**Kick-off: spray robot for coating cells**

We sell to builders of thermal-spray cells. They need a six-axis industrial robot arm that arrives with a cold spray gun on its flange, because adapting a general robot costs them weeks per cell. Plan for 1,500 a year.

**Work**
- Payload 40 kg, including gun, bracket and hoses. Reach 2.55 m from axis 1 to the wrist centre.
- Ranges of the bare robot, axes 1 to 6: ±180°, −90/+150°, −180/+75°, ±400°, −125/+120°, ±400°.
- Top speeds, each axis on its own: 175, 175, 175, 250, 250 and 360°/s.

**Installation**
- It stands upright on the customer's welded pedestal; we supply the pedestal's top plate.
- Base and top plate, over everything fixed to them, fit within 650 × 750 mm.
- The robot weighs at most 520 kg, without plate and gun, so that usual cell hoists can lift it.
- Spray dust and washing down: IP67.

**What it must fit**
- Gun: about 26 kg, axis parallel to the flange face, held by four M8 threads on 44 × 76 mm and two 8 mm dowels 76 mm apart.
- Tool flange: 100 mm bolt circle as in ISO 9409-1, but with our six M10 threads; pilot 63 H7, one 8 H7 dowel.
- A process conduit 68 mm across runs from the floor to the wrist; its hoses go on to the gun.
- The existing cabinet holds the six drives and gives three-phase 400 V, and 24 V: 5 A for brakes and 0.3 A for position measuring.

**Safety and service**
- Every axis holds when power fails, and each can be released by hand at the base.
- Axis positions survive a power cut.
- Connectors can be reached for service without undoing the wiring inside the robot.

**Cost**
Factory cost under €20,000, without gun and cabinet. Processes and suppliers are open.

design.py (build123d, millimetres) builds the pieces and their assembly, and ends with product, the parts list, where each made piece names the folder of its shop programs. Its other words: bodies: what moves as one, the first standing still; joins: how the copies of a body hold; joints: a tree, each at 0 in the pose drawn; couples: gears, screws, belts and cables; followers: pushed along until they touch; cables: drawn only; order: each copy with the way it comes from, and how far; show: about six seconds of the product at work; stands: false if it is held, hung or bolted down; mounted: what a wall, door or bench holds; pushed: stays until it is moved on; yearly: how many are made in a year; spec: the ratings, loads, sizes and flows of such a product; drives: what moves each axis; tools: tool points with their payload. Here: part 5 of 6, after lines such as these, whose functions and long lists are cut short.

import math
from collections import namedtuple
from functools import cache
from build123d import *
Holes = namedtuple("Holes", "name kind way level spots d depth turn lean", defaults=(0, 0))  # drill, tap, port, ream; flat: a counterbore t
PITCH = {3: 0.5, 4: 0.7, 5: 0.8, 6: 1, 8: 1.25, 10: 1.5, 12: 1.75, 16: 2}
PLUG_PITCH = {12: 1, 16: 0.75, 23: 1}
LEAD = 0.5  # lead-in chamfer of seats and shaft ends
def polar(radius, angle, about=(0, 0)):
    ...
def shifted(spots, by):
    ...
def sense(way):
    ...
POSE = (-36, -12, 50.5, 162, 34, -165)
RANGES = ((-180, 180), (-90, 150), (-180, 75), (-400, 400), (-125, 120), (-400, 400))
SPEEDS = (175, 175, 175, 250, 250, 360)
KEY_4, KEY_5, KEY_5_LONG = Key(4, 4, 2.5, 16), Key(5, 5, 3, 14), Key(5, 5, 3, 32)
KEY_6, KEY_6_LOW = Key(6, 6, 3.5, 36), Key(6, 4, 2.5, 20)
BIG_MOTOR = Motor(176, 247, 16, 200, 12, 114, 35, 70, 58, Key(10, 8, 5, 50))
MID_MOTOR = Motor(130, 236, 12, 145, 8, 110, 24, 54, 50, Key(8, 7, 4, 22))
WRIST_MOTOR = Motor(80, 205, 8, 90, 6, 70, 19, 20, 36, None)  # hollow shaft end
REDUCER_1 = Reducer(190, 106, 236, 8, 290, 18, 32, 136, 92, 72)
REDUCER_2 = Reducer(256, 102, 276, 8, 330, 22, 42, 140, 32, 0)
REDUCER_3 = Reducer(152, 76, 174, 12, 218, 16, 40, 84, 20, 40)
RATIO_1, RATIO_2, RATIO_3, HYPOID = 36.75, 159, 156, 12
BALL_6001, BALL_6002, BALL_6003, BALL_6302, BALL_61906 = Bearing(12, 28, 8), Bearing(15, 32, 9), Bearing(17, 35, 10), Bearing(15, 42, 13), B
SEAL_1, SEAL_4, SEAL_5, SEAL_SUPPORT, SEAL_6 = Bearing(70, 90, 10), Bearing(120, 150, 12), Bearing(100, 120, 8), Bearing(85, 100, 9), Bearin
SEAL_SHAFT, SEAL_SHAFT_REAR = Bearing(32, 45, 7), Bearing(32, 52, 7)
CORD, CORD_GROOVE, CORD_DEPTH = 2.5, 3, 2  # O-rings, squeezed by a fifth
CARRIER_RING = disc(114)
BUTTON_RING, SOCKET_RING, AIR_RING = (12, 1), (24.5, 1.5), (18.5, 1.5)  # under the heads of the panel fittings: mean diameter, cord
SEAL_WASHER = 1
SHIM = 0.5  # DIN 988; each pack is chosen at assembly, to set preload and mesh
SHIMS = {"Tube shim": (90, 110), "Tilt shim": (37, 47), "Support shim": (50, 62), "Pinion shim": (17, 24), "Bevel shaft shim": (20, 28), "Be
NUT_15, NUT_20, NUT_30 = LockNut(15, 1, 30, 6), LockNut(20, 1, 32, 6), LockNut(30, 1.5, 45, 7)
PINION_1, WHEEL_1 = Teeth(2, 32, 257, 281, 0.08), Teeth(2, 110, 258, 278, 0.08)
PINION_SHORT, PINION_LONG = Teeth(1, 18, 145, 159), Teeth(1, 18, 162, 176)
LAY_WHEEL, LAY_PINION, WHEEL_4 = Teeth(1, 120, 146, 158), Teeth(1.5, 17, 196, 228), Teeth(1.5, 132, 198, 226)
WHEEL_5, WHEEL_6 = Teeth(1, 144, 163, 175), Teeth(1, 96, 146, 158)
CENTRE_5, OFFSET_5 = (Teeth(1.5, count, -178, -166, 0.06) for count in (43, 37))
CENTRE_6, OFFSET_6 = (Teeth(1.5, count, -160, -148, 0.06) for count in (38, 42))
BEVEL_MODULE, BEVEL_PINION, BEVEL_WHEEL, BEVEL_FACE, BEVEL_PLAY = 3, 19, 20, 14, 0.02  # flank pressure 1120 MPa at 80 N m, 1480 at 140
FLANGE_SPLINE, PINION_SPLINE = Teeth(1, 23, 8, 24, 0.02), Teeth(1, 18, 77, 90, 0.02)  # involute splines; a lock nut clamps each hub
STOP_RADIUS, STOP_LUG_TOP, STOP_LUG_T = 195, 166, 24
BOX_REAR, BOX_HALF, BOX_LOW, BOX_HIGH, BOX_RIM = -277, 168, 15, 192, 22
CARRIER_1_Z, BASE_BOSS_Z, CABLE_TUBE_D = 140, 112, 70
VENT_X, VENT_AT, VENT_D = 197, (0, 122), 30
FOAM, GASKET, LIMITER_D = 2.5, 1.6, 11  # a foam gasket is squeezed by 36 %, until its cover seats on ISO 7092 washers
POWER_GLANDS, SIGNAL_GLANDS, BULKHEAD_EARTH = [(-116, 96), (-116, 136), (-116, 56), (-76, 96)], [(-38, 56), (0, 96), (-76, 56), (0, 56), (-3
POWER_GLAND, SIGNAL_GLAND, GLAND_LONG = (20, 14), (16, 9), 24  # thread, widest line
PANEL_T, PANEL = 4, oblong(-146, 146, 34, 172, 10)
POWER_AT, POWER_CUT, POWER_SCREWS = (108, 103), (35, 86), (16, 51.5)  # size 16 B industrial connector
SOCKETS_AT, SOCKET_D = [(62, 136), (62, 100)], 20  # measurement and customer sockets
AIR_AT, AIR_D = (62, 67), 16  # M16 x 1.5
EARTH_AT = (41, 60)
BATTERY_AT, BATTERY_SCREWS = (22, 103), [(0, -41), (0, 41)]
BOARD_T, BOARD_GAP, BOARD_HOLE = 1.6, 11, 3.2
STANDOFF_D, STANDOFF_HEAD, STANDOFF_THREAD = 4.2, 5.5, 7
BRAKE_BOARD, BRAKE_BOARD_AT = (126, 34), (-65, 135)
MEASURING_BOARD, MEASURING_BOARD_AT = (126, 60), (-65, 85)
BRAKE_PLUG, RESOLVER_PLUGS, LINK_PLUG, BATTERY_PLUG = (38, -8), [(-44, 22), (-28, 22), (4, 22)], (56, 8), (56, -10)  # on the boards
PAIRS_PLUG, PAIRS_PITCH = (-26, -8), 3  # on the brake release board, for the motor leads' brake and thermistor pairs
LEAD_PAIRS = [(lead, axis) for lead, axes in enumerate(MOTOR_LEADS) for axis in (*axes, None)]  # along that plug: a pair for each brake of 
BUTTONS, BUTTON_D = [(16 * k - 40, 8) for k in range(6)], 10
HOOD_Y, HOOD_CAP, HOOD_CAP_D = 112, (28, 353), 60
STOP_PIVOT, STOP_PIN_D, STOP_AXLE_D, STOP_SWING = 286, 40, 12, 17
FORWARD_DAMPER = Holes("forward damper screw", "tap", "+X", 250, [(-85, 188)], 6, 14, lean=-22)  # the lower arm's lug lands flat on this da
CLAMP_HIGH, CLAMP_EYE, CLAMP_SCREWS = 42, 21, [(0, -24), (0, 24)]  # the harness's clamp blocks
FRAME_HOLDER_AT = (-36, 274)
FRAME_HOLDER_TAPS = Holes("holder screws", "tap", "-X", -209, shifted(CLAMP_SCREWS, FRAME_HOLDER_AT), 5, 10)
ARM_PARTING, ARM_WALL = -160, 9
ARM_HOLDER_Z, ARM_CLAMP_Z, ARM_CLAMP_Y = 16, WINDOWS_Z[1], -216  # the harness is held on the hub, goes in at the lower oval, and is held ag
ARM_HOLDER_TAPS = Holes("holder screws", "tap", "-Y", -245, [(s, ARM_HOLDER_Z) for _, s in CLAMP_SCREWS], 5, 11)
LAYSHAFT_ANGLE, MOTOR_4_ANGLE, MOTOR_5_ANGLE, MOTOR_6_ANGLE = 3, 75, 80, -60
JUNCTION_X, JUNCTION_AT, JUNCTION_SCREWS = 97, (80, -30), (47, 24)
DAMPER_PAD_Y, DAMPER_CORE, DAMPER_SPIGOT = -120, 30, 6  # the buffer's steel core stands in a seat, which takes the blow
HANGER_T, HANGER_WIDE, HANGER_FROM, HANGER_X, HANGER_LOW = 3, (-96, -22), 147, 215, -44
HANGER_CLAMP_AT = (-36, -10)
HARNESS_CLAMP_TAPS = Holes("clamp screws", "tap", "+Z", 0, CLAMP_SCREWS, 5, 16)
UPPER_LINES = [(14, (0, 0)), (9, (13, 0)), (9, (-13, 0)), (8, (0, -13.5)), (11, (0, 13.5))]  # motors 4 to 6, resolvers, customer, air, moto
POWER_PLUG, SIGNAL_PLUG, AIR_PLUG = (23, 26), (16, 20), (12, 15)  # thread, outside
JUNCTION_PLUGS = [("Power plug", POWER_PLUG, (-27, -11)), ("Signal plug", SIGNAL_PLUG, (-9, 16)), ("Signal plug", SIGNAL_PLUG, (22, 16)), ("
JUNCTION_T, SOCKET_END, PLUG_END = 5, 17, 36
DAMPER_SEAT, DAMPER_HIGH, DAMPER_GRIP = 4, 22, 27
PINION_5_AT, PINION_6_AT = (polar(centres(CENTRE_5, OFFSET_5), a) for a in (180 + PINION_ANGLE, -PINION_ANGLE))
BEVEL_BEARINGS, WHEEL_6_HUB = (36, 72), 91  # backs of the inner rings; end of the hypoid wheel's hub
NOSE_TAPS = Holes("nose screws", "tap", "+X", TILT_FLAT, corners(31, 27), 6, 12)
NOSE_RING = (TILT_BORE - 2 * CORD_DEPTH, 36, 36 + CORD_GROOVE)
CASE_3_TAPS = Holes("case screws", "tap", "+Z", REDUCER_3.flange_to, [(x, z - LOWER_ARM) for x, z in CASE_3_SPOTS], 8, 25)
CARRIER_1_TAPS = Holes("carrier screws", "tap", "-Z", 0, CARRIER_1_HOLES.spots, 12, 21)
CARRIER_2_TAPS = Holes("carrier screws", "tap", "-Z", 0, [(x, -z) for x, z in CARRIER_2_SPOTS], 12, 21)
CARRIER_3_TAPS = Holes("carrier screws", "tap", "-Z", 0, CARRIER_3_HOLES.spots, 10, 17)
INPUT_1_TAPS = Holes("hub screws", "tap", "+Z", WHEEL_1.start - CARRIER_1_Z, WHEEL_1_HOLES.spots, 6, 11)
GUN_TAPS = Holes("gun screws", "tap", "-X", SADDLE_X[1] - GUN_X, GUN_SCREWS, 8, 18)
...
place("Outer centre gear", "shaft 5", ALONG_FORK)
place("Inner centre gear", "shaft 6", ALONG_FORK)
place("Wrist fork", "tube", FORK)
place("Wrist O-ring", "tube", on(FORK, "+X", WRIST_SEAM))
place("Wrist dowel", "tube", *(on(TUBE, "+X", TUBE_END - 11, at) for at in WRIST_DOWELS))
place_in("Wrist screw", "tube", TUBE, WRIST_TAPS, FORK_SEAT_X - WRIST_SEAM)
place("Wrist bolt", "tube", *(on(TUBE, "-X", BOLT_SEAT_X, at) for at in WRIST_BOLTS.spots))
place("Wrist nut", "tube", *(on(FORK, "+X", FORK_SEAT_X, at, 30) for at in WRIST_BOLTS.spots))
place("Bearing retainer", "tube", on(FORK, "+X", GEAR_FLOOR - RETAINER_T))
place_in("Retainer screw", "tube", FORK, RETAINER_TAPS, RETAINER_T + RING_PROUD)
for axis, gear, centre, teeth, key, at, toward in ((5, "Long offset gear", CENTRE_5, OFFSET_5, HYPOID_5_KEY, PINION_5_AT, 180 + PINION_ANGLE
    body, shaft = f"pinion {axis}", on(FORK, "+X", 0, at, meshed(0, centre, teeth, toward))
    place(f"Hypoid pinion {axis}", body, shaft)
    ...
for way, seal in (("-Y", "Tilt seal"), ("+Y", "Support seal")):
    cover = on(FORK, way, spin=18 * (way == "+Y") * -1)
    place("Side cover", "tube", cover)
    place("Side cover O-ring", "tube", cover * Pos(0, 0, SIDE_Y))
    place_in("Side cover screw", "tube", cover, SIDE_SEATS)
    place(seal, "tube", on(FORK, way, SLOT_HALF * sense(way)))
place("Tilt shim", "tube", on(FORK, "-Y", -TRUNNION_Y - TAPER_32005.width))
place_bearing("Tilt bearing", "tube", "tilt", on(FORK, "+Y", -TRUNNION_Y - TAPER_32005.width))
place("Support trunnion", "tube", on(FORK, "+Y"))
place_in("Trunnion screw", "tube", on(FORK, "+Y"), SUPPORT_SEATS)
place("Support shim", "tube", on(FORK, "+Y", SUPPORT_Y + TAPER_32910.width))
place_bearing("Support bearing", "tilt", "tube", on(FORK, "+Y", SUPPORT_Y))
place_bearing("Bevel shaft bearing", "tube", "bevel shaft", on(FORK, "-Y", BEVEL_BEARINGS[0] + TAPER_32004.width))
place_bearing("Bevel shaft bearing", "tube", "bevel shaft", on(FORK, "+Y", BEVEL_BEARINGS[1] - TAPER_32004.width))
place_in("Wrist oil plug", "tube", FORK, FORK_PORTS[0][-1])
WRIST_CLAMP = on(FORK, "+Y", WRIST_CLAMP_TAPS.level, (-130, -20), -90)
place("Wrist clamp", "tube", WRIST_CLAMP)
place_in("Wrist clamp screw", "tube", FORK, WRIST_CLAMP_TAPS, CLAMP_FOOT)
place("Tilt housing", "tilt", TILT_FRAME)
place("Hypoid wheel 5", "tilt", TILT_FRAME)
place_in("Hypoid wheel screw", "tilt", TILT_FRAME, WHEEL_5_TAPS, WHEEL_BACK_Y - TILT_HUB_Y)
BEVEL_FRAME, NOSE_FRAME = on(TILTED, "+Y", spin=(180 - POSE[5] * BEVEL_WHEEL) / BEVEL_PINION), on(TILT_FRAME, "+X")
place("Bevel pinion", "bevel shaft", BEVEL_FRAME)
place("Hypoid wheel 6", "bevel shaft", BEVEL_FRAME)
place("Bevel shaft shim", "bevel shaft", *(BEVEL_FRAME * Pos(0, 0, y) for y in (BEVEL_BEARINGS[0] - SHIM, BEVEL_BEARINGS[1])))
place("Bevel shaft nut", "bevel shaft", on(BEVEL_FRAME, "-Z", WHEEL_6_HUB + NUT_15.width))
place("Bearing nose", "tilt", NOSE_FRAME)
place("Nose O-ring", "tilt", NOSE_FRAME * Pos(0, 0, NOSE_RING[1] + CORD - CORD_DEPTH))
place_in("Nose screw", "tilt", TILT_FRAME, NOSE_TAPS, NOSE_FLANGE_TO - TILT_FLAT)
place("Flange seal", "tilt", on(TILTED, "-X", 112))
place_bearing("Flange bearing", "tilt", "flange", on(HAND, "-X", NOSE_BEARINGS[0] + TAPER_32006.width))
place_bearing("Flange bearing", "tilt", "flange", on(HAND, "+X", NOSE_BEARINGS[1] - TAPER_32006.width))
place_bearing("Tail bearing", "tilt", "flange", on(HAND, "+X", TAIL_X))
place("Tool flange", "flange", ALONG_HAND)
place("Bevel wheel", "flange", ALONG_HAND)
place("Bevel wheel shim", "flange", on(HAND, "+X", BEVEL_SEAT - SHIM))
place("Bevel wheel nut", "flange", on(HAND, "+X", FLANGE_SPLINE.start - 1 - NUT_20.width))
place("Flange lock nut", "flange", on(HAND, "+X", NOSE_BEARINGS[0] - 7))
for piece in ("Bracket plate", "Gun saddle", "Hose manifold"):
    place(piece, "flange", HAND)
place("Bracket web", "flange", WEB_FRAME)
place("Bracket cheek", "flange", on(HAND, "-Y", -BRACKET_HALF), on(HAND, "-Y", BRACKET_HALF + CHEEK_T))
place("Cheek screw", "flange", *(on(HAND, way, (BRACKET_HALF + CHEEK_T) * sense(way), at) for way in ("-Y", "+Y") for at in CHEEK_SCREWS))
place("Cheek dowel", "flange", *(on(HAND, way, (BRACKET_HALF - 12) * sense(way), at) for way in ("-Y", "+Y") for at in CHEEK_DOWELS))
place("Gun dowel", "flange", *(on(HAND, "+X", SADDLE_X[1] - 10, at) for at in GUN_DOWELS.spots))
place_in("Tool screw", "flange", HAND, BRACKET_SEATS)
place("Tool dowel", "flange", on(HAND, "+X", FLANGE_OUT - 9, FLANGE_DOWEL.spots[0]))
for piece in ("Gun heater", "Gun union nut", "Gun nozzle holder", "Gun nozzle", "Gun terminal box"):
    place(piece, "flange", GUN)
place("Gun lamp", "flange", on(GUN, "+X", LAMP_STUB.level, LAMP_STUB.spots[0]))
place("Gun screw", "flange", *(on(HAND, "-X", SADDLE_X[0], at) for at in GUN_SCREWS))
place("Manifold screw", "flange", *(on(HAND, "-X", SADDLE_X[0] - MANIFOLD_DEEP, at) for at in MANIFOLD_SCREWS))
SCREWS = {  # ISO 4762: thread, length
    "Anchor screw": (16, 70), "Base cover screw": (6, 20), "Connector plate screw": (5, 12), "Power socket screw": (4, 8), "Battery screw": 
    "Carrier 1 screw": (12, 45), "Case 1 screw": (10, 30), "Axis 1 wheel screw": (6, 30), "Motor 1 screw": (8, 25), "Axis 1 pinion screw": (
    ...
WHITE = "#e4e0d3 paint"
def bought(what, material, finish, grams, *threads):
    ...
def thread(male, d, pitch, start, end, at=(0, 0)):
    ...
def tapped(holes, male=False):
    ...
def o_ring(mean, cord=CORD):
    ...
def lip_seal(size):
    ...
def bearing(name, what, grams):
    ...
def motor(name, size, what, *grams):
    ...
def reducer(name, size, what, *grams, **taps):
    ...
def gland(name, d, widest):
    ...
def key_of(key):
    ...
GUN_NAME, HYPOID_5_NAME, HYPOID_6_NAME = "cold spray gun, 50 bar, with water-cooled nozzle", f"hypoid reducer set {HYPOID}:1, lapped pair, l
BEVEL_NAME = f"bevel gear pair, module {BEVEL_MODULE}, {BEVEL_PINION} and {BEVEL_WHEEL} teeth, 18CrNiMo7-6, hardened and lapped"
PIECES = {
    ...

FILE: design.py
    **motor("Wrist motor", WRIST_MOTOR, "AC servo motor 400 V 1.2 kW, 4 N m, 10 N m peak, 5000 rpm", 650, 1450, 950, 800, 150, 200),
    **reducer("Reducer 1", REDUCER_1, f"hollow cycloidal reducer {RATIO_1}:1, 1470 N m mean, 3675 N m at start and stop, with seals and taper roller main bearings for 7050 N m of tilt, 14100 in an emergency stop", 12500, 9000, 1500, 400, 1100, carrier=CARRIER_1_TAPS, input=INPUT_1_TAPS),
    **reducer("Reducer 2", REDUCER_2, f"cycloidal reducer {RATIO_2}:1, 3700 N m mean, 9300 N m at start and stop, with main bearings and seals", 10000, 20000, 4000, 1250, 530, carrier=CARRIER_2_TAPS),
    **reducer("Reducer 3", REDUCER_3, f"cycloidal reducer {RATIO_3}:1, 1225 N m mean, 3060 N m at start and stop, with main bearings and seals", 5200, 5100, 950, 330, 240, carrier=CARRIER_3_TAPS, case=CASE_3_TAPS),
    "Hypoid pinion 5": bought(HYPOID_5_NAME, "hardened steel", "ground steel", 290),
    "Hypoid wheel 5": bought(HYPOID_5_NAME, "hardened steel", "ground steel", 930),
    "Hypoid pinion 6": bought(HYPOID_6_NAME, "hardened steel", "ground steel", 260),
    "Hypoid wheel 6": bought(HYPOID_6_NAME, "hardened steel", "ground steel", 1040),
    "Bevel pinion": bought(BEVEL_NAME + ": pinion", "hardened steel", "ground steel", 355, thread(True, *NUT_15[:2], PINION_SPLINE.end, WHEEL_6_HUB + NUT_15.width + 1)),
    "Bevel wheel": bought(BEVEL_NAME + ": wheel", "hardened steel", "ground steel", 265),
    **bearing("Layshaft bearing", "deep groove ball bearing 6002, 15 x 32 x 9", 30),
    **bearing("Front layshaft bearing", "deep groove ball bearing 6302, 15 x 42 x 13", 82),
    **bearing("Inner shaft bearing", "deep groove ball bearing 6001, 12 x 28 x 8", 22),
    **bearing("Outer shaft bearing", "deep groove ball bearing 61906, 30 x 47 x 9", 50),
    **bearing("Tail bearing", "deep groove ball bearing 6003, 17 x 35 x 10", 39),
    **bearing("Pinion bearing", "double-row angular-contact ball bearing 3203, 17 x 40 x 17.5", 96),
    **bearing("Rear tube bearing", "taper roller bearing 32918, 90 x 125 x 23", 830),
    **bearing("Front tube bearing", "taper roller bearing 32920, 100 x 140 x 25", 1150),
    **bearing("Tilt bearing", "taper roller bearing 32005, 25 x 47 x 15", 115),
    **bearing("Support bearing", "taper roller bearing 32910, 50 x 72 x 15", 190),
    **bearing("Bevel shaft bearing", "taper roller bearing 32004, 20 x 42 x 15", 98),
    **bearing("Flange bearing", "taper roller bearing 32006, 30 x 55 x 17", 170),
    "Inner needle bearing": bought("drawn cup needle bearing HK1614-RS with lip seal, 16 x 22 x 14", "bearing steel 100Cr6", "ground steel", 13),
    "Pinion needle bearing": bought("drawn cup needle bearing HK2016, 20 x 26 x 16", "bearing steel 100Cr6", "ground steel", 19),
    **{name: lip_seal(size) for name, size in (("Cable tube seal", SEAL_1), ("Tube seal", SEAL_4), ("Outer shaft seal", SEAL_SHAFT), ("Rear shaft seal", SEAL_SHAFT_REAR), ("Tilt seal", SEAL_5), ("Support seal", SEAL_SUPPORT), ("Flange seal", SEAL_6))},
    **{name: bought(f"shim ring DIN 988 {d} x {outside} x {SHIM}", "steel", "steel", round((outside ** 2 - d ** 2) / 325, 1)) for name, (d, outside) in SHIMS.items()},
    "Thrust washer": bought("plain thrust washer 16 x 28 x 1", "phosphor bronze", "bronze", 3.6),
    "Carrier O-ring": o_ring(2 * CARRIER_RING[0][2]),
    "Nose O-ring": o_ring(NOSE_RING[0] + CORD),
    "Wrist O-ring": o_ring(152),
    "Side cover O-ring": o_ring(136),
    **{name: key_of(key) for name, key in (("Layshaft key", KEY_6), ("Outer shaft key", KEY_6_LOW), ("Inner shaft key", KEY_4), ("Pinion 5 key", KEY_5_LONG), ("Pinion 6 key", KEY_5))},
    **{name: bought("shaft circlip DIN 471 " + size, "spring steel", "blackened steel", grams) for name, size, grams in (("Outer shaft circlip", "30 x 1.5", 3.3), ("Inner shaft circlip", "12 x 1", 0.5))},
    **{name: {"bought": "ISO2338 8x20"} for name in ("Gear case dowel", "Axis 4 wheel dowel", "Wrist dowel", "Gun dowel")},
    "Cheek dowel": {"bought": f"ISO2338 {CHEEK_DOWEL_D}x20"},
    "Tool dowel": {"bought": "ISO2338 8x16"},
    "Anchor washer": {"bought": "ISO7089 M16"},
    "Earth nut": {"bought": "ISO4032 M5"},
    "Wrist nut": {"bought": "ISO4032 M10"},
    "Standoff": bought("blind self-clinching standoff M3 x 15, closed and watertight at its head", "steel", "zinc steel", 1.3, thread(False, 3, PITCH[3], PANEL_T + BOARD_GAP, PANEL_T + BOARD_GAP - STANDOFF_THREAD)),
    **{name: {"bought": f"ISO4762 M{d}x{length}"} for name, (d, length) in SCREWS.items()},
    "Axis 1 pinion washer": bought("large washer 8.4 x 32 x 3", "steel", "zinc steel", 17),
    "Pinion washer": bought("shaft end washer 6.6 x 22 x 3, hardened", "hardened steel", "blackened steel", 8),
    **{name: bought(f"self-locking shaft nut M{nut.d} x {nut.pitch}", "steel", "steel", grams, thread(False, nut.d, nut.pitch, 0, nut.width))
       for name, nut, grams in (("Flange lock nut", NUT_30, 43), ("Bevel wheel nut", NUT_20, 19), ("Bevel shaft nut", NUT_15, 21))},
    "Oil plug": bought("screw plug DIN908 M16x1.5, with captive seal", "steel", "zinc steel", 22, thread(True, 16, 1.5, 0, -12)),
    "Drain plug": bought("magnetic screw plug DIN908 M16x1.5, with captive seal", "steel", "zinc steel", 24, thread(True, 16, 1.5, 0, -12)),
    "Wrist oil plug": bought("screw plug DIN908 M10x1, with captive seal", "steel", "zinc steel", 7, thread(True, 10, 1, 0, -8)),
    "Vent cap": bought(f"push-in sealing cap {VENT_D}", "rubber NBR", "dark grey plastic", 7),
    "Frame cap": bought(f"push-in sealing cap {HOOD_CAP_D}", "rubber NBR", WHITE, 20),
    "Power socket": bought("industrial connector, size 16 B, keyed bulkhead housing with gasket, 12 poles of 40 A, 16 of 10 A and earth, 830 V", "aluminium", "grey paint", 240),
    "Round socket": bought("circular connector M20, keyed panel socket, 12 poles", "brass", "nickel", 60, thread(True, SOCKET_D, 1.5, 0, -14)),
    "Socket nut": bought("panel nut M20 x 1.5", "brass", "nickel", 6, thread(False, SOCKET_D, 1.5, 0, 4)),
    "Air union": bought("bulkhead union M16 x 1.5, 24 degree cone", "steel", "zinc steel", 50, thread(True, AIR_D, 1.5, 0, -16)),
    "Air union nut": bought("bulkhead nut M16 x 1.5", "steel", "zinc steel", 10, thread(False, AIR_D, 1.5, 0, 6)),
    **gland("Power gland", *POWER_GLAND),
    **gland("Signal gland", *SIGNAL_GLAND),
    "Gasket limiter": bought(f"small washer ISO 7092, 6.4 x {LIMITER_D} x {GASKET}", "stainless steel 304", "stainless steel", 0.8),
    "Battery": bought("lithium backup battery 3.6 V 17 Ah, primary, fused, in its holder", "ABS", "black plastic", 125, *tapped(Holes("", "tap", "-Z", 0, BATTERY_SCREWS, 4, 8))),
    "Brake button": bought("sealed panel push button M10, IP67, 24 V 3 A, with board pins", "PA6", "black plastic", 4, thread(True, BUTTON_D, 0.75, 0, -10)),
    "Button nut": bought("panel nut M10 x 0.75", "brass", "nickel", 1, thread(False, BUTTON_D, 0.75, 0, 2.5)),
    "Button O-ring": o_ring(*BUTTON_RING),
    "Socket O-ring": o_ring(*SOCKET_RING),
    "Air union O-ring": o_ring(*AIR_RING),
    "Battery screw seal": bought("bonded sealing washer M4", "steel", "zinc steel", 0.3),
    "Earth screw seal": bought("bonded sealing washer M5", "steel", "zinc steel", 0.3),
    "Harness junction": bought("potted bulkhead junction with gasket, five keyed sockets outside, and leads with motor plugs inside, which link the wrist thermistors in series", "aluminium", WHITE, 320,
                               *(thread(True, d, PLUG_PITCH[d], SOCKET_END, JUNCTION_T, at) for _, (d, _), at in JUNCTION_PLUGS)),
    **{name: bought(what, "brass", "nickel", grams, thread(False, d, PLUG_PITCH[d], JUNCTION_T + 3, SOCKET_END)) for name, (d, _), what, grams in (
        ("Power plug", POWER_PLUG, "keyed servo connector M23, IP67, 630 V, with 8 poles of 30 A or 19 of 10 A", 70), ("Signal plug", SIGNAL_PLUG, "keyed signal connector M16, IEC 61076-2-106, IP67, screened, with 24 poles or 12", 40), ("Air plug", AIR_PLUG, "air line coupling M12", 20))},
    "Harness clamp": bought("split cable clamp block, five ways", "PA6", "black plastic", 60, *tapped(HARNESS_CLAMP_TAPS)),
    "Harness holder": bought("split cable clamp block, five ways, with through holes", "PA6", "black plastic", 60),
    "Block damper": bought(f"polyurethane buffer 44 x 56 x {DAMPER_HIGH}, on a steel plate", "TPU", "dark grey plastic", 100),
    "Round damper": bought(f"polyurethane buffer 60 x 36, cast on a flanged steel core with a spigot of {DAMPER_CORE}", "TPU", "dark grey plastic", 290),
    "Conduit clamp": bought("hinged conduit holder NW 70", "PA6", "black plastic", 110),
    "Wrist clamp": bought("hinged conduit holder NW 70, offset foot", "PA6", "black plastic", 100),
    "Hose manifold": bought("manifold block for gas, water, powder and current", "aluminium", "black paint", 230),
    "Gun heater": bought(GUN_NAME, "stainless steel 316", "polished stainless steel", 22000, *tapped(GUN_TAPS), *tapped(BOX_STUB), thread(True, 44, 1.5, -14, -44)),
    "Gun union nut": bought(GUN_NAME, "stainless steel 316", "blackened steel", 900, thread(False, 44, 1.5, -20, -50)),
    "Gun nozzle holder": bought(GUN_NAME, "stainless steel 316", "brass", 650, thread(True, 30, 1.5, -156, -176)),
    "Gun nozzle": bought(GUN_NAME, "stainless steel 316", "polished stainless steel", 1700, thread(False, 30, 1.5, -156, -180)),
    "Gun terminal box": bought(GUN_NAME, "PA6", "black plastic", 200, *tapped(BOX_STUB._replace(depth=12), True), *tapped(LAMP_STUB)),
    "Gun lamp": bought(GUN_NAME, "PC", "#d01812 plastic", 20, thread(True, 16, 1.5, 0, -12)),
}
for name, size in (("Big motor rotor", BIG_MOTOR), ("Mid motor rotor", MID_MOTOR)):
    PIECES[name]["threads"] = tapped(shaft_tap(size))
for name in ("Side cover screw", "Wrist screw", "Wrist bolt", "Wrist nut", "Wrist oil plug", "Gear case screw", "Elbow cover screw", "Junction screw", "Motor 2 screw"):
    PIECES[name]["finish"] = WHITE
for name in ("Cheek screw", "Gun screw", "Tool screw", "Harness clamp screw", "Connector plate screw"):
    PIECES[name]["finish"] = "zinc steel"
for axis, teeth in ((5, OFFSET_5), (6, OFFSET_6)):
    PIECES[f"Hypoid pinion {axis}"]["threads"] = [thread(False, 6, 1, teeth.start + 0.5, teeth.start + 13.5)]

def each(*names):
    """Copies by their names; a piece's name stands for all of its copies."""
    return [copy for name in names for copy in ([f"{name}-{k + 1}" for k in range(len(PLACES[name]))] if name in PLACES else [name])]


BODIES = {}
for name, places in PLACES.items():
    for copy, (body, _) in zip(each(name), places):
        BODIES.setdefault(body, []).append(copy)


def spot(link, *at):
    return [round(v, 4) for v in (link * Pos(*at)).position]


def heading(link, way):
    way = point(way, 0, 0, sense(way)) if isinstance(way, str) else Vector(way).normalized()
    return [round(v, 7) for v in (link * Pos(way)).position - link.position]


def hinge(name, parent, body, link, way, at=(0, 0, 0), **more):
    return {"name": name, "type": "hinge", "on": parent, "moves": body, "at": spot(link, *at), "axis": heading(link, way), **more}


def couple(follower, driver, ratio, *between, **more):
    return {"follows": follower, "drive": driver, "ratio": ratio, "between": each(*between), **more}


LINKS = ("base", "frame", "lower arm", "elbow", "tube", "tilt", "flange")
AXES = ((FRAME, "+Z", (0, 0, 200)), (ARM, "+Y", (0, -60, 0)), (ELBOW, "+Y", (0, -115, 0)), (TUBE, "+X", (280, 0, 0)), (TILTED, "+Y", (0, 0, 0)), (HAND, "+X", (75, 0, 0)))
# The ranges are the bare robot's. With the gun on, the controller keeps the wrist inside what bracket and hoses allow
JOINTS = [
    *(hinge(f"axis {k + 1}", LINKS[k], LINKS[k + 1], *AXES[k], range=[end - POSE[k] for end in RANGES[k]]) for k in range(6)),
    hinge("centre wheel", "frame", "centre wheel", FRAME, "+Z", (0, 0, 245)),
    hinge("rotor 1", "frame", "rotor 1", MOTORS[0], "+Z"),
    hinge("rotor 2", "frame", "rotor 2", MOTORS[1], "+Z"),
    hinge("rotor 3", "elbow", "rotor 3", MOTORS[2], "+Z"),
    *(hinge(f"rotor {axis}", "elbow", f"rotor {axis}", MOTORS[axis - 1], "-Z") for axis in (4, 5, 6)),
    hinge("layshaft", "elbow", "layshaft", LAY_FRAME, "+Z", (0, 0, 190)),
    hinge("shaft 5", "tube", "shaft 5", TUBE, "+X", (640, 0, 0)),
    hinge("shaft 6", "tube", "shaft 6", TUBE, "+X", (640, 0, 0)),
    hinge("pinion 5", "tube", "pinion 5", FORK, "+X", (-110, *PINION_5_AT)),
    hinge("pinion 6", "tube", "pinion 6", FORK, "+X", (-110, *PINION_6_AT)),
    hinge("bevel shaft", "tilt", "bevel shaft", TILTED, "+Y", (0, 55, 0)),  # it runs in the support trunnion, on the line of axis 5; its turn is counted from the tilt housing
    hinge("stop pin", "frame", "stop pin", FRAME, "+X", (STOP_RADIUS, 0, STOP_PIVOT), range=[-STOP_SWING, STOP_SWING]),
]
COUPLES = [
    couple("centre wheel", "axis 1", RATIO_1, "Reducer 1 input", "Reducer 1 case", unit=True),
    couple("rotor 1", "centre wheel", -WHEEL_1.count / PINION_1.count, "Axis 1 pinion", "Axis 1 wheel"),
    couple("rotor 2", "axis 2", RATIO_2, "Reducer 2 input", "Reducer 2 crank-1", unit=True),
    couple("rotor 3", "axis 3", RATIO_3, "Reducer 3 input", "Reducer 3 crank-1", unit=True),
    couple("layshaft", "axis 4", -WHEEL_4.count / LAY_PINION.count, "Layshaft", "Axis 4 wheel"),
    couple("rotor 4", "layshaft", -LAY_WHEEL.count / PINION_SHORT.count, "Short pinion-1", "Lay wheel"),
    couple("pinion 5", "axis 5", HYPOID, "Hypoid pinion 5", "Hypoid wheel 5", unit=True),
    couple("shaft 5", "pinion 5", -OFFSET_5.count / CENTRE_5.count, "Outer centre gear", "Long offset gear"),
    couple("rotor 5", "shaft 5", -WHEEL_5.count / PINION_LONG.count, "Long pinion", "Axis 5 wheel"),
    couple("bevel shaft", "axis 6", -BEVEL_WHEEL / BEVEL_PINION, "Bevel pinion", "Bevel wheel"),
    couple("pinion 6", "bevel shaft", -HYPOID, "Hypoid pinion 6", "Hypoid wheel 6", unit=True),
    couple("shaft 6", "pinion 6", -OFFSET_6.count / CENTRE_6.count, "Inner centre gear", "Short offset gear"),
    couple("rotor 6", "shaft 6", -WHEEL_6.count / PINION_SHORT.count, "Short pinion-2", "Axis 6 wheel"),
]
# At the joint: the motor's torque times 126, 159, 156, 52, 83 and 74 at 85 %, or what the gearing bears if that is less.
# On axes 1 to 3 these are the reducer's mean torque and its limit for starts and stops. At long reach the controller eases axis 2, so that the base takes 6850 N m of tilt at most.
# The gun with its bracket is 30 kg of the 40 kg payload, not a load on top of it.
DRIVES = [
    {"joint": f"axis {k + 1}", "by": [f"{name} stator-{n}", f"{name} rotor-{n}"], "rated": rated, "peak": peak, "speed": SPEEDS[k], "brake": True, **more}
    for k, (name, n, rated, peak, more) in enumerate((
        ("Mid motor", 1, 1470, 3600, {}), ("Big motor", 1, 3700, 9300, {}), ("Mid motor", 2, 1225, 3060, {}),
        ("Wrist motor", 1, 175, 440, {}), ("Wrist motor", 2, 180, 420, {"with": "axis 4"}), ("Wrist motor", 3, 80, 140, {"with": "axis 5"})))
]

# Seals, caps and dowels are drawn at their nominal sizes; they are sold with the oversize that holds them
# The wrist pinions are pressed in with the rotor backed from behind, so that the motor's bearings carry none of the force.
# Every screw goes in with locking compound, which also seals thread and head where it passes a wall.
# The gear case is bedded on the elbow housing in flange sealant, which isn't drawn
PRESSED = {  # piece: the seat of each of its copies
    "Guide bushing": ["Pedestal plate-1"] * 2, "Cable tube": ["Base-1"], "Vent cap": ["Base-1"], "Standoff": ["Connector plate-1"] * len(STANDOFFS),
    "Cable tube seal": ["Frame-1"], "Frame cap": ["Frame-1"],
    "Short pinion": ["Wrist motor rotor-1", "Wrist motor rotor-3"], "Long pinion": ["Wrist motor rotor-2"], "Gear case dowel": ["Elbow housing-1"] * 2,
    "Layshaft bearing inner ring": ["Layshaft-1"], "Front layshaft bearing inner ring": ["Layshaft-1"],
    "Rear tube bearing outer ring": ["Gear case-1"], "Front tube bearing outer ring": ["Gear case-1"], "Front tube bearing inner ring": ["Arm tube-1"], "Rear tube bearing inner ring": ["Arm tube-1"], "Tube seal": ["Gear case-1"],
    "Axis 4 wheel dowel": ["Arm tube-1"], "Wrist dowel": ["Arm tube-1"] * 2, "Outer shaft seal": ["Arm tube-1"], "Rear shaft seal": ["Arm tube-1"],
    "Outer shaft bearing outer ring": ["Axis 4 wheel-1", "Arm tube-1"], "Outer shaft bearing inner ring": ["Outer shaft-1"] * 2, "Inner needle bearing": ["Outer shaft-1"] * 2,
    "Inner shaft bearing inner ring": ["Inner shaft-1"],
    "Pinion needle bearing": ["Wrist fork-1"] * 2, "Pinion bearing inner ring": ["Hypoid pinion 5-1", "Hypoid pinion 6-1"], "Tilt seal": ["Wrist fork-1"], "Support seal": ["Wrist fork-1"],
    "Tilt bearing outer ring": ["Side cover-1"], "Tilt bearing inner ring": ["Tilt housing-1"], "Support bearing outer ring": ["Tilt housing-1"], "Support bearing inner ring": ["Support trunnion-1"],
    "Bevel shaft bearing outer ring": ["Support trunnion-1"] * 2, "Bevel shaft bearing inner ring": ["Bevel pinion-1"] * 2,
    "Flange bearing outer ring": ["Bearing nose-1"] * 2, "Flange bearing inner ring": ["Tool flange-1"] * 2, "Flange seal": ["Bearing nose-1"],
    "Tail bearing inner ring": ["Tool flange-1"], "Tool dowel": ["Tool flange-1"],
    "Cheek dowel": [seat for seat in ("Bracket plate-1", "Gun saddle-1", "Bracket web-1") for _ in range(2)] * 2, "Gun dowel": ["Gun heater-1"] * 2,
}
JOINS = [
    *([copy, into, "press"] for name, seats in PRESSED.items() for copy, into in zip(each(name), seats)),
    *([copy, "Brake release board-1", "solder"] for copy in each("Brake button")),
    *([copy, shaft, "snap"] for name, shaft in (("Outer shaft circlip", "Outer shaft-1"), ("Inner shaft circlip", "Inner shaft-1")) for copy in each(name)),
]


# ---------------------------------------------------------------- order of assembly
def first(*names):
    return {"put": each(*names)}


def fit(link, way, travel, *names):
    """One step for each name, or for each list of names that go in together, all from the same side."""
    return [{"put": each(*([name] if isinstance(name, str) else name)), "from": heading(link, way), "travel": travel} for name in names]


def fit_by(link, name, *moves):
    """The way in, as straight moves from the copy's place outward."""
    return {"put": [name], "path": [[round(a - b, 4) for a, b in zip(spot(link, move), spot(link, 0, 0, 0))] for move in moves]}


def group(name, *steps):
    return {"group": name, "steps": list(steps)}


def rings(name, n=1):
    return [f"{name} outer ring-{n}", f"{name} inner ring-{n}"]


def some(name, start, end):
    return each(name)[start:end]


def motor_group(axis, name, n, *on_shaft):
    parts = (f"{name} {part}-{n}" for part in ("housing", "stator", "rotor", "brake", "resolver", "cap"))
    return group(f"motor {axis}", first(*parts), *fit(MOTORS[axis - 1], "-Z", 100, f"{name} O-ring-{n}", *on_shaft))


def reducer_group(n, link, way, *more):
    return group(f"reducer {n}", first(*(f"Reducer {n} {part}" for part in ("case", "carrier", "disc", "crank", *["input"] * (n == 1)))), *fit(link, way, 160, f"Reducer {n} O-ring"), *more)


def pinion_group(axis, gear):
    n = axis - 4
    return group(f"pinion {axis}", first(f"Hypoid pinion {axis}"), *fit(FORK, "-X", 70, f"Pinion shim-{n}", rings("Pinion bearing", n)), *fit(PLACES[gear][0][1], "+X", 12, f"Pinion {axis} key"))


ORDER = [
    group("turntable",
          first("Frame"), *fit(FRAME, "-Z", 150, "Cable tube seal", "Stop pin"), *fit(FRAME, "+X", 130, "Stop screw"),
          reducer_group(1, FRAME, "+Z", *fit(FRAME, "+Z", 50, "Axis 1 wheel", "Axis 1 wheel screw")),
          *fit(FRAME, "-Z", 160, "@reducer 1", "Case 1 screw", "Carrier O-ring-1", "Base", "Carrier 1 screw"), *fit(FRAME, "-Z", 330, "Cable tube")),
    first("Pedestal plate"),
    *fit(BASE, "+Z", 70, "Guide bushing", "@turntable", "Anchor washer", "Anchor screw"),
    *fit(BASE, "+X", 40, "Drain plug", "Vent cap"),
    motor_group(1, "Mid motor", 1, "Axis 1 pinion", "Axis 1 pinion washer", "Axis 1 pinion screw"),
    *fit(FRAME, "+Z", 260, "@motor 1", "Motor 1 screw"),
    *fit(FRAME, "+Z", 40, "Block damper-1", "Block damper screw-1"),
    *fit(FRAME * Rot(0, FORWARD_DAMPER.lean, 0), "+X", 40, "Block damper-3", "Block damper screw-3"),
    reducer_group(2, FRAME, "+Y"),
    *fit(FRAME, "-Y", 180, "@reducer 2", "Case 2 screw", "Oil plug-5"),
    motor_group(2, "Big motor", 1, "Reducer 2 input", "Input 2 screw"),
    *fit(FRAME, "+Y", 280, "Frame cap", some("Oil plug", 0, 4), "@motor 2", "Motor 2 screw"),
    *fit(ARM, "-Y", 170, "Lower arm", "Carrier 2 screw", "Conduit clamp", "Conduit clamp screw"),
    *fit(ARM, "-Y", 70, some("Oil plug", 7, 9)),
    *fit(ARM, "+X", 40, "Block damper-2", "Block damper screw-2"),
    group("elbow",
          first("Elbow housing"), reducer_group(3, ELBOW, "-Y"), *fit(ELBOW, "-Y", 90, "Carrier O-ring-2", "@reducer 3", "Round damper", "Round damper screw"),
          motor_group(3, "Mid motor", 2, "Reducer 3 input", "Input 3 screw"), *fit(ELBOW, "+Y", 330, "Carrier 3 screw", "@motor 3", "Motor 3 screw"),
          *fit(ELBOW, "+X", 60, "Harness junction", "Junction screw"), *fit(ELBOW, "-Z", 100, "Harness bracket", "Harness bracket screw")),
    *fit(ARM, "+Y", 100, "@elbow"),
    *fit(ARM, "-Y", 130, "Case 3 screw"),
    group("forearm",
          first("Gear case"),
          group("arm tube", first("Arm tube"), *fit(TUBE, "+X", 40, "Outer shaft seal", "Wrist dowel")),
          *fit(TUBE, "+X", 150, rings("Front tube bearing"), "Tube seal", "@arm tube", some("Oil plug", 5, 7)),
          *fit(TUBE, "-X", 110, rings("Rear tube bearing"), "Tube shim", "Rear shaft seal", "Axis 4 wheel dowel", "Axis 4 wheel", "Axis 4 wheel screw"),
          *fit(TUBE, "+X", 960, "Outer shaft"), *fit(TUBE, "-X", 70, rings("Outer shaft bearing"), "Inner needle bearing-1"), *fit(TUBE, "+X", 60, rings("Outer shaft bearing", 2), "Inner needle bearing-2"),
          fit_by(ALONG_TUBE, "Outer shaft key-1", (8, 0, 0), (0, 0, -60)), *fit(ALONG_TUBE, "+X", 250, "Outer shaft key-2"), *fit(TUBE, "-X", 60, "Axis 5 wheel", "Outer shaft circlip-1"), *fit(TUBE, "+X", 50, "Outer centre gear", "Outer shaft circlip-2"),
          group("inner shaft", first("Inner shaft"), *fit(ALONG_TUBE, "+X", 10, "Inner shaft key"), *fit(TUBE, "-X", 40, "Thrust washer-1", "Axis 6 wheel", rings("Inner shaft bearing"), "Inner shaft circlip-1")),
          *fit(TUBE, "-X", 1000, "@inner shaft"), *fit(TUBE, "+X", 30, "Thrust washer-2", "Inner centre gear", "Inner shaft circlip-2"),
          group("layshaft", first("Layshaft"), *fit(TUBE, "+X", 30, rings("Front layshaft bearing")), *fit(LAY_FRAME, "+X", 12, "Layshaft key"), *fit(TUBE, "-X", 70, "Lay wheel", rings("Layshaft bearing"))),
          fit_by(ELBOW, "@layshaft", (-BALL_6302.width - LEAD, 0, 0), (0, *polar(12, LAYSHAFT_ANGLE)), (-120, 0, 0))),
    *fit(ELBOW, "+X", 100, "Gear case dowel", "@forearm", "Gear case screw"),
    *(motor_group(4 + k, "Wrist motor", k + 1, pinion) for k, pinion in enumerate(("Short pinion-1", "Long pinion-1", "Short pinion-2"))),
    *fit(ELBOW, "-X", 300, "@motor 4", "@motor 5", "@motor 6", "Wrist motor screw"),
    *fit(ELBOW * SEAM, "+Y", 200, "Cover gasket", some("Gasket limiter", 10, None), "Elbow cover", "Elbow cover screw"),
    group("wrist",
          first("Wrist fork"),
          group("tilt", first("Tilt housing"), *fit(TILTED, "+Y", 30, "Support bearing outer ring")),
          *fit(FORK, "+Y", 90, "Support seal"), *fit(FORK, "-Y", 220, "@tilt", "Tilt seal"),
          group("bevel pinion", first("Bevel pinion"), *fit(FORK, "+Y", 80, "Bevel shaft shim-1", "Bevel shaft bearing inner ring-1")),
          group("trunnion", first("Support trunnion"), *fit(FORK, "+Y", 30, "Bevel shaft bearing outer ring-2"),
                *fit(FORK, "-Y", 80, "Support shim", "Support bearing inner ring", "Bevel shaft bearing outer ring-1", "@bevel pinion"), *fit(FORK, "+Y", 50, "Bevel shaft bearing inner ring-2")),
          *fit(FORK, "+Y", 100, "@trunnion", "Trunnion screw"),
          pinion_group(5, "Long offset gear"), pinion_group(6, "Short offset gear"),
          *fit(FORK, "-X", 160, "Pinion needle bearing", "@pinion 5", "@pinion 6", "Bearing retainer", "Retainer screw", "Long offset gear", "Short offset gear", "Pinion washer", "Pinion screw"),
          *fit(FORK, "-Y", 70, "Hypoid wheel 5", "Hypoid wheel screw", rings("Tilt bearing"), "Tilt shim", "Side cover O-ring-1", "Side cover-1", some("Side cover screw", 0, 8), "Wrist oil plug"),
          *fit(FORK, "+Y", 70, "Bevel shaft shim-2", "Hypoid wheel 6", "Bevel shaft nut", "Side cover O-ring-2", "Side cover-2", some("Side cover screw", 8, 16), "Wrist clamp", "Wrist clamp screw"),
          group("spindle", first("Bearing nose"), *fit(HAND, "+X", 170, rings("Flange bearing", 2), "Flange seal", "Tool flange"), *fit(HAND, "-X", 120, rings("Flange bearing"), "Flange lock nut"),
                *fit(HAND, "-X", 100, "Nose O-ring", "Bevel wheel shim", "Bevel wheel", "Bevel wheel nut", rings("Tail bearing"))),
          *fit(HAND, "+X", 150, "@spindle"), *(fit_by(NOSE_FRAME, screw, (0, 0, 45), (math.copysign(150, u), 0, 0)) for screw, (u, _) in zip(each("Nose screw"), NOSE_TAPS.spots)),
          *fit(FORK, "-X", 20, "Wrist O-ring")),
    *fit(FORK, "+X", 50, "@wrist", "Wrist screw"),
    *fit(FORK, "+Y", 120, "Wrist nut-1"),
    *fit(FORK, "-Y", 120, "Wrist nut-2"),
    *fit(FORK, "-X", 80, "Wrist bolt"),
    group("panel",
          first("Connector plate"), *fit(BASE, "-X", 40, "Standoff", "Power socket", "Power socket screw", "Socket O-ring", "Round socket", "Air union O-ring", "Air union", "Earth screw seal", "Earth screw-1", "Button O-ring", "Brake button"),
          *fit(BASE, "+X", 50, "Earth nut-1", "Socket nut", "Air union nut", "Button nut", "Battery", "Brake release board", "Measuring board", "Board screw"), *fit(BASE, "-X", 30, "Battery screw seal", "Battery screw")),
    group("bulkhead", first("Bulkhead"), *fit(BASE, "+X", 30, "Power gland", "Signal gland", "Earth screw-2"), *fit(BASE, "-X", 30, "Power gland nut", "Signal gland nut", "Earth nut-2")),  # the harness is made up on it
    # Its lines are drawn up through axis 1 and the lower arm one by one, plug first; then the split clamps close round them.
    *fit(BASE, "-X", 140, "@bulkhead"),
    *fit(FRAME, "-X", 70, "Harness holder-1", some("Harness holder screw", 0, 2)),
    *fit(ARM, "+Y", 140, "Harness clamp-1"),
    *fit(ARM, "-Y", 70, "Arm clamp screw", "Harness holder-2", some("Harness holder screw", 2, 4)),
    *fit(ELBOW, "-Z", 100, "Harness clamp-2"),
    *fit(ELBOW, "+X", 30, "Harness clamp screw", "Power plug", "Signal plug", "Air plug"),
    *fit(BASE, "-X", 140, "Base gasket", some("Gasket limiter", 0, 4), "Base cover", "Base cover screw", "Plate gasket", some("Gasket limiter", 4, 10), "@panel", "Connector plate screw"),
    *fit(HAND, "+X", 40, "Tool dowel", "Bracket plate", "Tool screw"),
    *fit(HAND, "-Y", 40, some("Cheek dowel", 0, 2), "Bracket cheek-1", some("Cheek screw", 0, 6), some("Cheek dowel", 2, 6)),
    *fit(HAND, "+Y", 180, "Gun saddle"),
    *fit(HAND, "-Y", 40, some("Cheek screw", 6, 9)),
    *fit(HAND, "+Y", 180, "Bracket web"),
    *fit(HAND, "-Y", 40, some("Cheek screw", 9, 11)),
    *fit(HAND, "+Y", 40, some("Cheek dowel", len(CHEEK_DOWELS), None), "Bracket cheek-2", some("Cheek screw", len(CHEEK_SCREWS), None)),
    group("gun", first("Gun heater", "Gun union nut", "Gun nozzle holder", "Gun nozzle", "Gun terminal box", "Gun lamp"), *fit(HAND, "-X", 30, "Gun dowel")),
    *fit(HAND, "+X", 40, "@gun"),
    *fit(HAND, "-X", 80, "Gun screw", "Hose manifold", "Manifold screw"),
]

# ---------------------------------------------------------------- cables and hoses
FRAMES = dict(zip(LINKS, (BASE, FRAME, ARM, ELBOW, FORK, TILTED, HAND)))


def cable(d, finish, *stations):
    """Each station is (body, point, heading), in that link's frame."""
    return {"d": d, "finish": finish, "through": [[body, spot(FRAMES[body], at), heading(FRAMES[body], way)] for body, at, way in stations]}


def hose(d, finish, body, *spots):
    """A smooth run through points of one link."""
    spots = [Vector(at) for at in spots]
    return cable(d, finish, *((body, at, spots[min(k + 1, len(spots) - 1)] - spots[max(k - 1, 0)]) for k, at in enumerate(spots)))


def strand(route, offset):
    """One line of a bundle; each station of the route also says which way lies across the bundle."""
    return [(body, Plane(at, Vector(way).cross(Vector(across)).cross(Vector(way)), way).from_local_coords(offset), way) for body, at, way, across in route]


def into_motor(axis, lead):
    body, size = "frame" if axis < 3 else "elbow", (MID_MOTOR, BIG_MOTOR, MID_MOTOR, *[WRIST_MOTOR] * 3)[axis - 1]
    own, (at, way) = FRAMES[body].inverse() * MOTORS[axis - 1], motor_sockets(size)[lead]
    return body, spot(own, at), heading(own, -way)


def from_panel(x, at, aside=(0, 0), way=1):
    return "base", (x, at[0] + aside[0], at[1] + aside[1]), (way, 0, 0)


def in_box(x, at, *slack):
    """From the connector plate across the box, through stations of (y, z, heading in that plane)."""
    return [from_panel(x, at), *(("base", (SLACK_X, y, z), (0, *polar(1, angle))) for y, z, angle in slack)]


def through_box(x, at, gland, *slack):
    under_drum = [("base", (-212, gland[0], 92), (1, 0, -1.2))] * (gland[1] > BASE_BOSS_Z)
    return [*in_box(x, at, *slack), *(from_panel(x, gland) for x in (BOX_REAR - 10, BOX_REAR + GLAND_LONG)), *under_drum]


def lead_branches(lead, phases_d, pairs_d, z):
    """From the end of a motor lead's jacket: phases and earth to the power socket, brake and thermistor pairs to the brake release board."""
    module, fork = POWER_WAYS[lead][:2]
    columns = [k for k, (own, _) in enumerate(LEAD_PAIRS) if own == lead]
    along = PAIRS_PLUG[0] + PAIRS_PITCH * (columns[0] + columns[-1] + 1 - len(LEAD_PAIRS)) / 2
    run = [("base", (BRANCH_X, y, z), (0, -1, 0)) for y in BRANCH_RUN]
    return [cable(phases_d, "black rubber", module, fork),
            cable(pairs_d, "black rubber", ("base", fork[1], (1, -1, 0)), *run, from_panel(SIGNAL_X, BRAKE_BOARD_AT, (along, PAIRS_PLUG[1]), -1))]


def clamped(body, at, way, across):
    return [(body, Vector(at) + Vector(way) * s, way, across) for s in (-12, 12)]


THROUGH_AXIS_1 = [("base", (-110, -62, 44), (1, 0, -0.25), (0, 1, 0)), ("base", (60, -135, 32), (1, 0, 0), (0, 0.5, 0.85)),
                  ("base", (138, -68, 36), (0, 1, 0), (0.5, 0, 0.85)), ("base", (72, 0, 42), (-1, 0, 0), (0, 1, 0)),  # service loop: the bulkhead draws out on it, so that the glands can be slackened
                  ("base", (0, 0, 112), (0, 0, 1), (0, 1, 0)), ("frame", (0, 0, 300), (0, 0, 1), (0.75, 0.66, 0)), ("frame", (-46, 54, 366), (-0.62, 0.76, 0.1), (0.75, 0.62, 0))]

UP_THE_ARM = [("frame", (-160, 158, 315), (-0.55, 0.1, -0.85), (0.3, 1, 0)), ("frame", (-222, 78, 245), (-0.35, -1, 0), (-0.7, 0, 0.7)),
              *clamped("frame", (FRAME_HOLDER_TAPS.level - CLAMP_EYE, *FRAME_HOLDER_AT), (0, -1, 0), (0, 0, 1)),
              ("frame", (-175, -265, 240), (0.65, -0.75, -0.1), (0, 0, 1)), ("frame", (-15, -300, 255), (0.85, 0.1, 0.5), (-0.5, 0, 0.85)), ("frame", (115, -270, 415), (0.8, 0.1, 0.6), (-0.6, 0, 0.8)),  # slack for axis 2
              *clamped("lower arm", (0, ARM_HOLDER_TAPS.level - CLAMP_EYE, ARM_HOLDER_Z), (0, 0, 1), (-1, 0, 0)),
              ("lower arm", (0, -246, 108), (0, 0.85, 0.55), (-1, 0, 0)), ("lower arm", (0, ARM_PARTING, 300), (0, 0, 1), (-1, 0, 0)), ("lower arm", (0, ARM_PARTING, 500), (0, 0, 1), (0, -1, 0)),
              *clamped("lower arm", (0, ARM_CLAMP_Y + CLAMP_EYE, ARM_CLAMP_Z), (0, 0, 1), (1, 0, 0)),
              ("lower arm", (0, -178, 955), (0, 0, 1), (1, 0, 0)), ("lower arm", (0, -240, 1022), (0, -1, 0), (1, 0, 0)), ("lower arm", (30, -298, 940), (0.4, 0, -1), (1, 0, 0.4)),
              ("elbow", (272, -258, -84), (0.3, 0.65, 0.7), (0.55, -0.7, 0.45)), ("elbow", (232, -175, -10), (-0.66, 0.65, 0.35), (0.64, 0, 0.77)),  # slack for axis 3
              *clamped("elbow", (HANGER_X - HANGER_T - CLAMP_EYE, *HANGER_CLAMP_AT), (0, 1, 0), (0, 0, 1))]
POWER_X, SIGNAL_X, EARTH_X, SLACK_X = PANEL_OUT + 16, BOARD_X + BOARD_T, PANEL_OUT + 12 - SEAL_WASHER, -317
POWER_MODULES, RESOLVERS_AT = shifted([(0, z) for z in (-27, -9, 9, 27)], POWER_AT), shifted(RESOLVER_PLUGS, MEASURING_BOARD_AT)
POWER_WAYS = [through_box(POWER_X, POWER_MODULES[k], gland, (70, POWER_MODULES[k][1], 180), (gland[0] + 36, gland[1], 180)) for k, gland in zip((1, 3, 0, 2), POWER_GLANDS)]
POWER_LINES = [way[1:] for way in POWER_WAYS]  # each motor lead forks where its jacket ends, behind the power socket
BRANCHES, BRANCH_X, BRANCH_RUN = [(9, 7, 118), (8, 5, 131), (11, 5, 109), (8, 5, 125)], -295, (5, -50)  # sleeve of the phases, sleeve of the pairs, height of its run along the bulkhead
SOURCES = [POWER_LINES[0], through_box(SIGNAL_X, RESOLVERS_AT[2], SIGNAL_GLANDS[0], (-20, 112, 0), (45, 80, -90), (0, 40, 170)),
           through_box(PANEL_OUT + 14, SOCKETS_AT[1], SIGNAL_GLANDS[1], (40, 135, 130), (-40, 158, 190), (-68, 122, -80), (-30, 100, -10)), through_box(PANEL_OUT + 16, AIR_AT, SIGNAL_GLANDS[2], (30, 40, 200), (-42, 38, 165)), POWER_LINES[3]]
CONDUIT_END = Vector(spot(FORK.inverse() * WRIST_CLAMP, WRIST_CLAMP_EYE[0], CLAMP_AHEAD + 50, WRIST_CLAMP_EYE[1]))
GREY, BRAID = "#c9c6ba rubber", "#a8a398 rubber"

# Rails, all from the cabinet: motor power 3 x 400 V from its six drives, through the power socket:
#   motors 1 and 3: 12 A, 28 A peak, one 40 A pole a phase, each on its own 11 mm lead with 4 x 1.5 mm2;
#   motor 2: 28 A, 55 A peak, two 40 A poles a phase, on a 14 mm lead with 4 x 4 mm2;
#   motors 4 to 6: 3.4 A, 8.5 A peak, one 10 A pole a phase, on a 14 mm trunk of 18 x 0.75 mm2 to the junction on the elbow, and 8 mm leads from there;
# 24 V 5 A for the brakes, through the power socket to the brake release board; 24 V 0.3 A for the measuring board, through the upper round socket, backed by the 3.6 V battery.
# Only phases and earth of a motor lead end in the power socket. Its brake and thermistor pairs branch off to J2 of the brake release board (10 pairs, 20 poles),
# which feeds the brakes and links the six PTC thermistors into one loop for the cabinet; five lines run from its J1 to the socket.
# Power socket, modules from below, with earth on their frame: 12 of 12 poles of 40 A, 14 of 16 of 10 A.
#   A: 40 A motor 2 U V W; 10 A motor 4 U V W, spare
#   B: 40 A motor 2 U V W; 10 A motor 5 U V W, spare
#   C: 40 A motor 3 U V W; 10 A motor 6 U V W, 24 V for the buttons
#   D: 40 A motor 1 U V W; 10 A brake release, 0 V, thermistor loop out, thermistor loop back
# Wrist trunk, 18 cores on 18 of its plug's 19 poles: cores 1 to 9 phases, 10 to 15 three brake pairs, 16 and 17 the three thermistors, which the junction links in series, and earth.
# The lead of each single motor, 8 cores, and the 8 poles of motor 3's plug: three phases, earth, brake pair, thermistor pair.
# Three screened pairs go from each resolver to the measuring board, those of motors 3 to 6 in one trunk, on the 24 poles of its plug, with the screens on the shell; the customer's plug has 12 poles.
# The cabinet's stop circuit cuts motor power and the 24 V of the brakes, which then close.
CABLES = [
    *(cable(d, finish, *source, *strand(THROUGH_AXIS_1 + UP_THE_ARM, offset), ("elbow", (JUNCTION_X + PLUG_END, *shifted([at], JUNCTION_AT)[0]), (-1, 0, 0)))
      for (d, offset), finish, source, (*_, at) in zip(UPPER_LINES, ("#8a3a22 rubber", GREY, GREY, "black rubber", GREY), SOURCES, JUNCTION_PLUGS)),
    cable(11, GREY, *POWER_LINES[1], *strand(THROUGH_AXIS_1, (-12, -13)), ("frame", (-150, 150, 450), (-0.2, 0.1, 1)), into_motor(1, 0)),
    cable(7, GREY, *through_box(SIGNAL_X, RESOLVERS_AT[0], SIGNAL_GLANDS[4], (-90, 150, 45), (-25, 170, -10), (-18, 125, -125)), *strand(THROUGH_AXIS_1, (-10, 10)), ("frame", (-128, 140, 450), (-0.2, 0.1, 1)), into_motor(1, 1)),
    cable(14, GREY, *POWER_LINES[2], *strand(THROUGH_AXIS_1, (13.5, -13)), ("frame", (-72, 230, 440), (0.2, 0.8, 0.5)), into_motor(2, 1)),
    cable(7, GREY, *through_box(SIGNAL_X, RESOLVERS_AT[1], SIGNAL_GLANDS[3], (-60, 82, -20), (40, 90, 0), (68, 66, -90), (30, 50, 170)), *strand(THROUGH_AXIS_1, (10, 10)), ("frame", (-58, 225, 465), (0.2, 0.7, 0.6)), into_motor(2, 0)),
    cable(6, "black rubber", from_panel(POWER_X, POWER_AT, (10, 28)), ("base", (-300, 50, 140), (0, -1, 0)), from_panel(SIGNAL_X, BRAKE_BOARD_AT, BRAKE_PLUG, -1)),  # brake supply and thermistor loop, 5 x 0.75 mm2
    *(branch for lead, sizes in enumerate(BRANCHES) for branch in lead_branches(lead, *sizes)),
    cable(5, "black rubber", from_panel(PANEL_OUT + 14, SOCKETS_AT[0]), ("base", (-308, 24, 112), (0, -1, -0.6)), from_panel(SIGNAL_X, MEASURING_BOARD_AT, LINK_PLUG, -1)),  # serial link and supply
    *(cable(2, colour + " rubber", from_panel(PANEL_IN + 37, BATTERY_AT, (0, dz - 22)), ("base", (-308, 4, 76 + dz), (0, -1, -0.2)), from_panel(SIGNAL_X, MEASURING_BOARD_AT, (BATTERY_PLUG[0], BATTERY_PLUG[1] + dz), -1))
      for colour, dz in (("red", 1.25), ("black", -1.25))),  # battery
    cable(4, "#7fa51c rubber", from_panel(POWER_X, POWER_AT, (-14, -21)), ("base", (-305, 72, 83), (0, -1, -0.3)), from_panel(EARTH_X, EARTH_AT, way=-1)),  # protective earth: connector plate
    cable(4, "#7fa51c rubber", *in_box(EARTH_X, EARTH_AT, (90, 50, 0), (140, 105, 90), (50, 160, 180)), from_panel(BOX_REAR - 12, BULKHEAD_EARTH)),  # bulkhead, which lies bare on the base
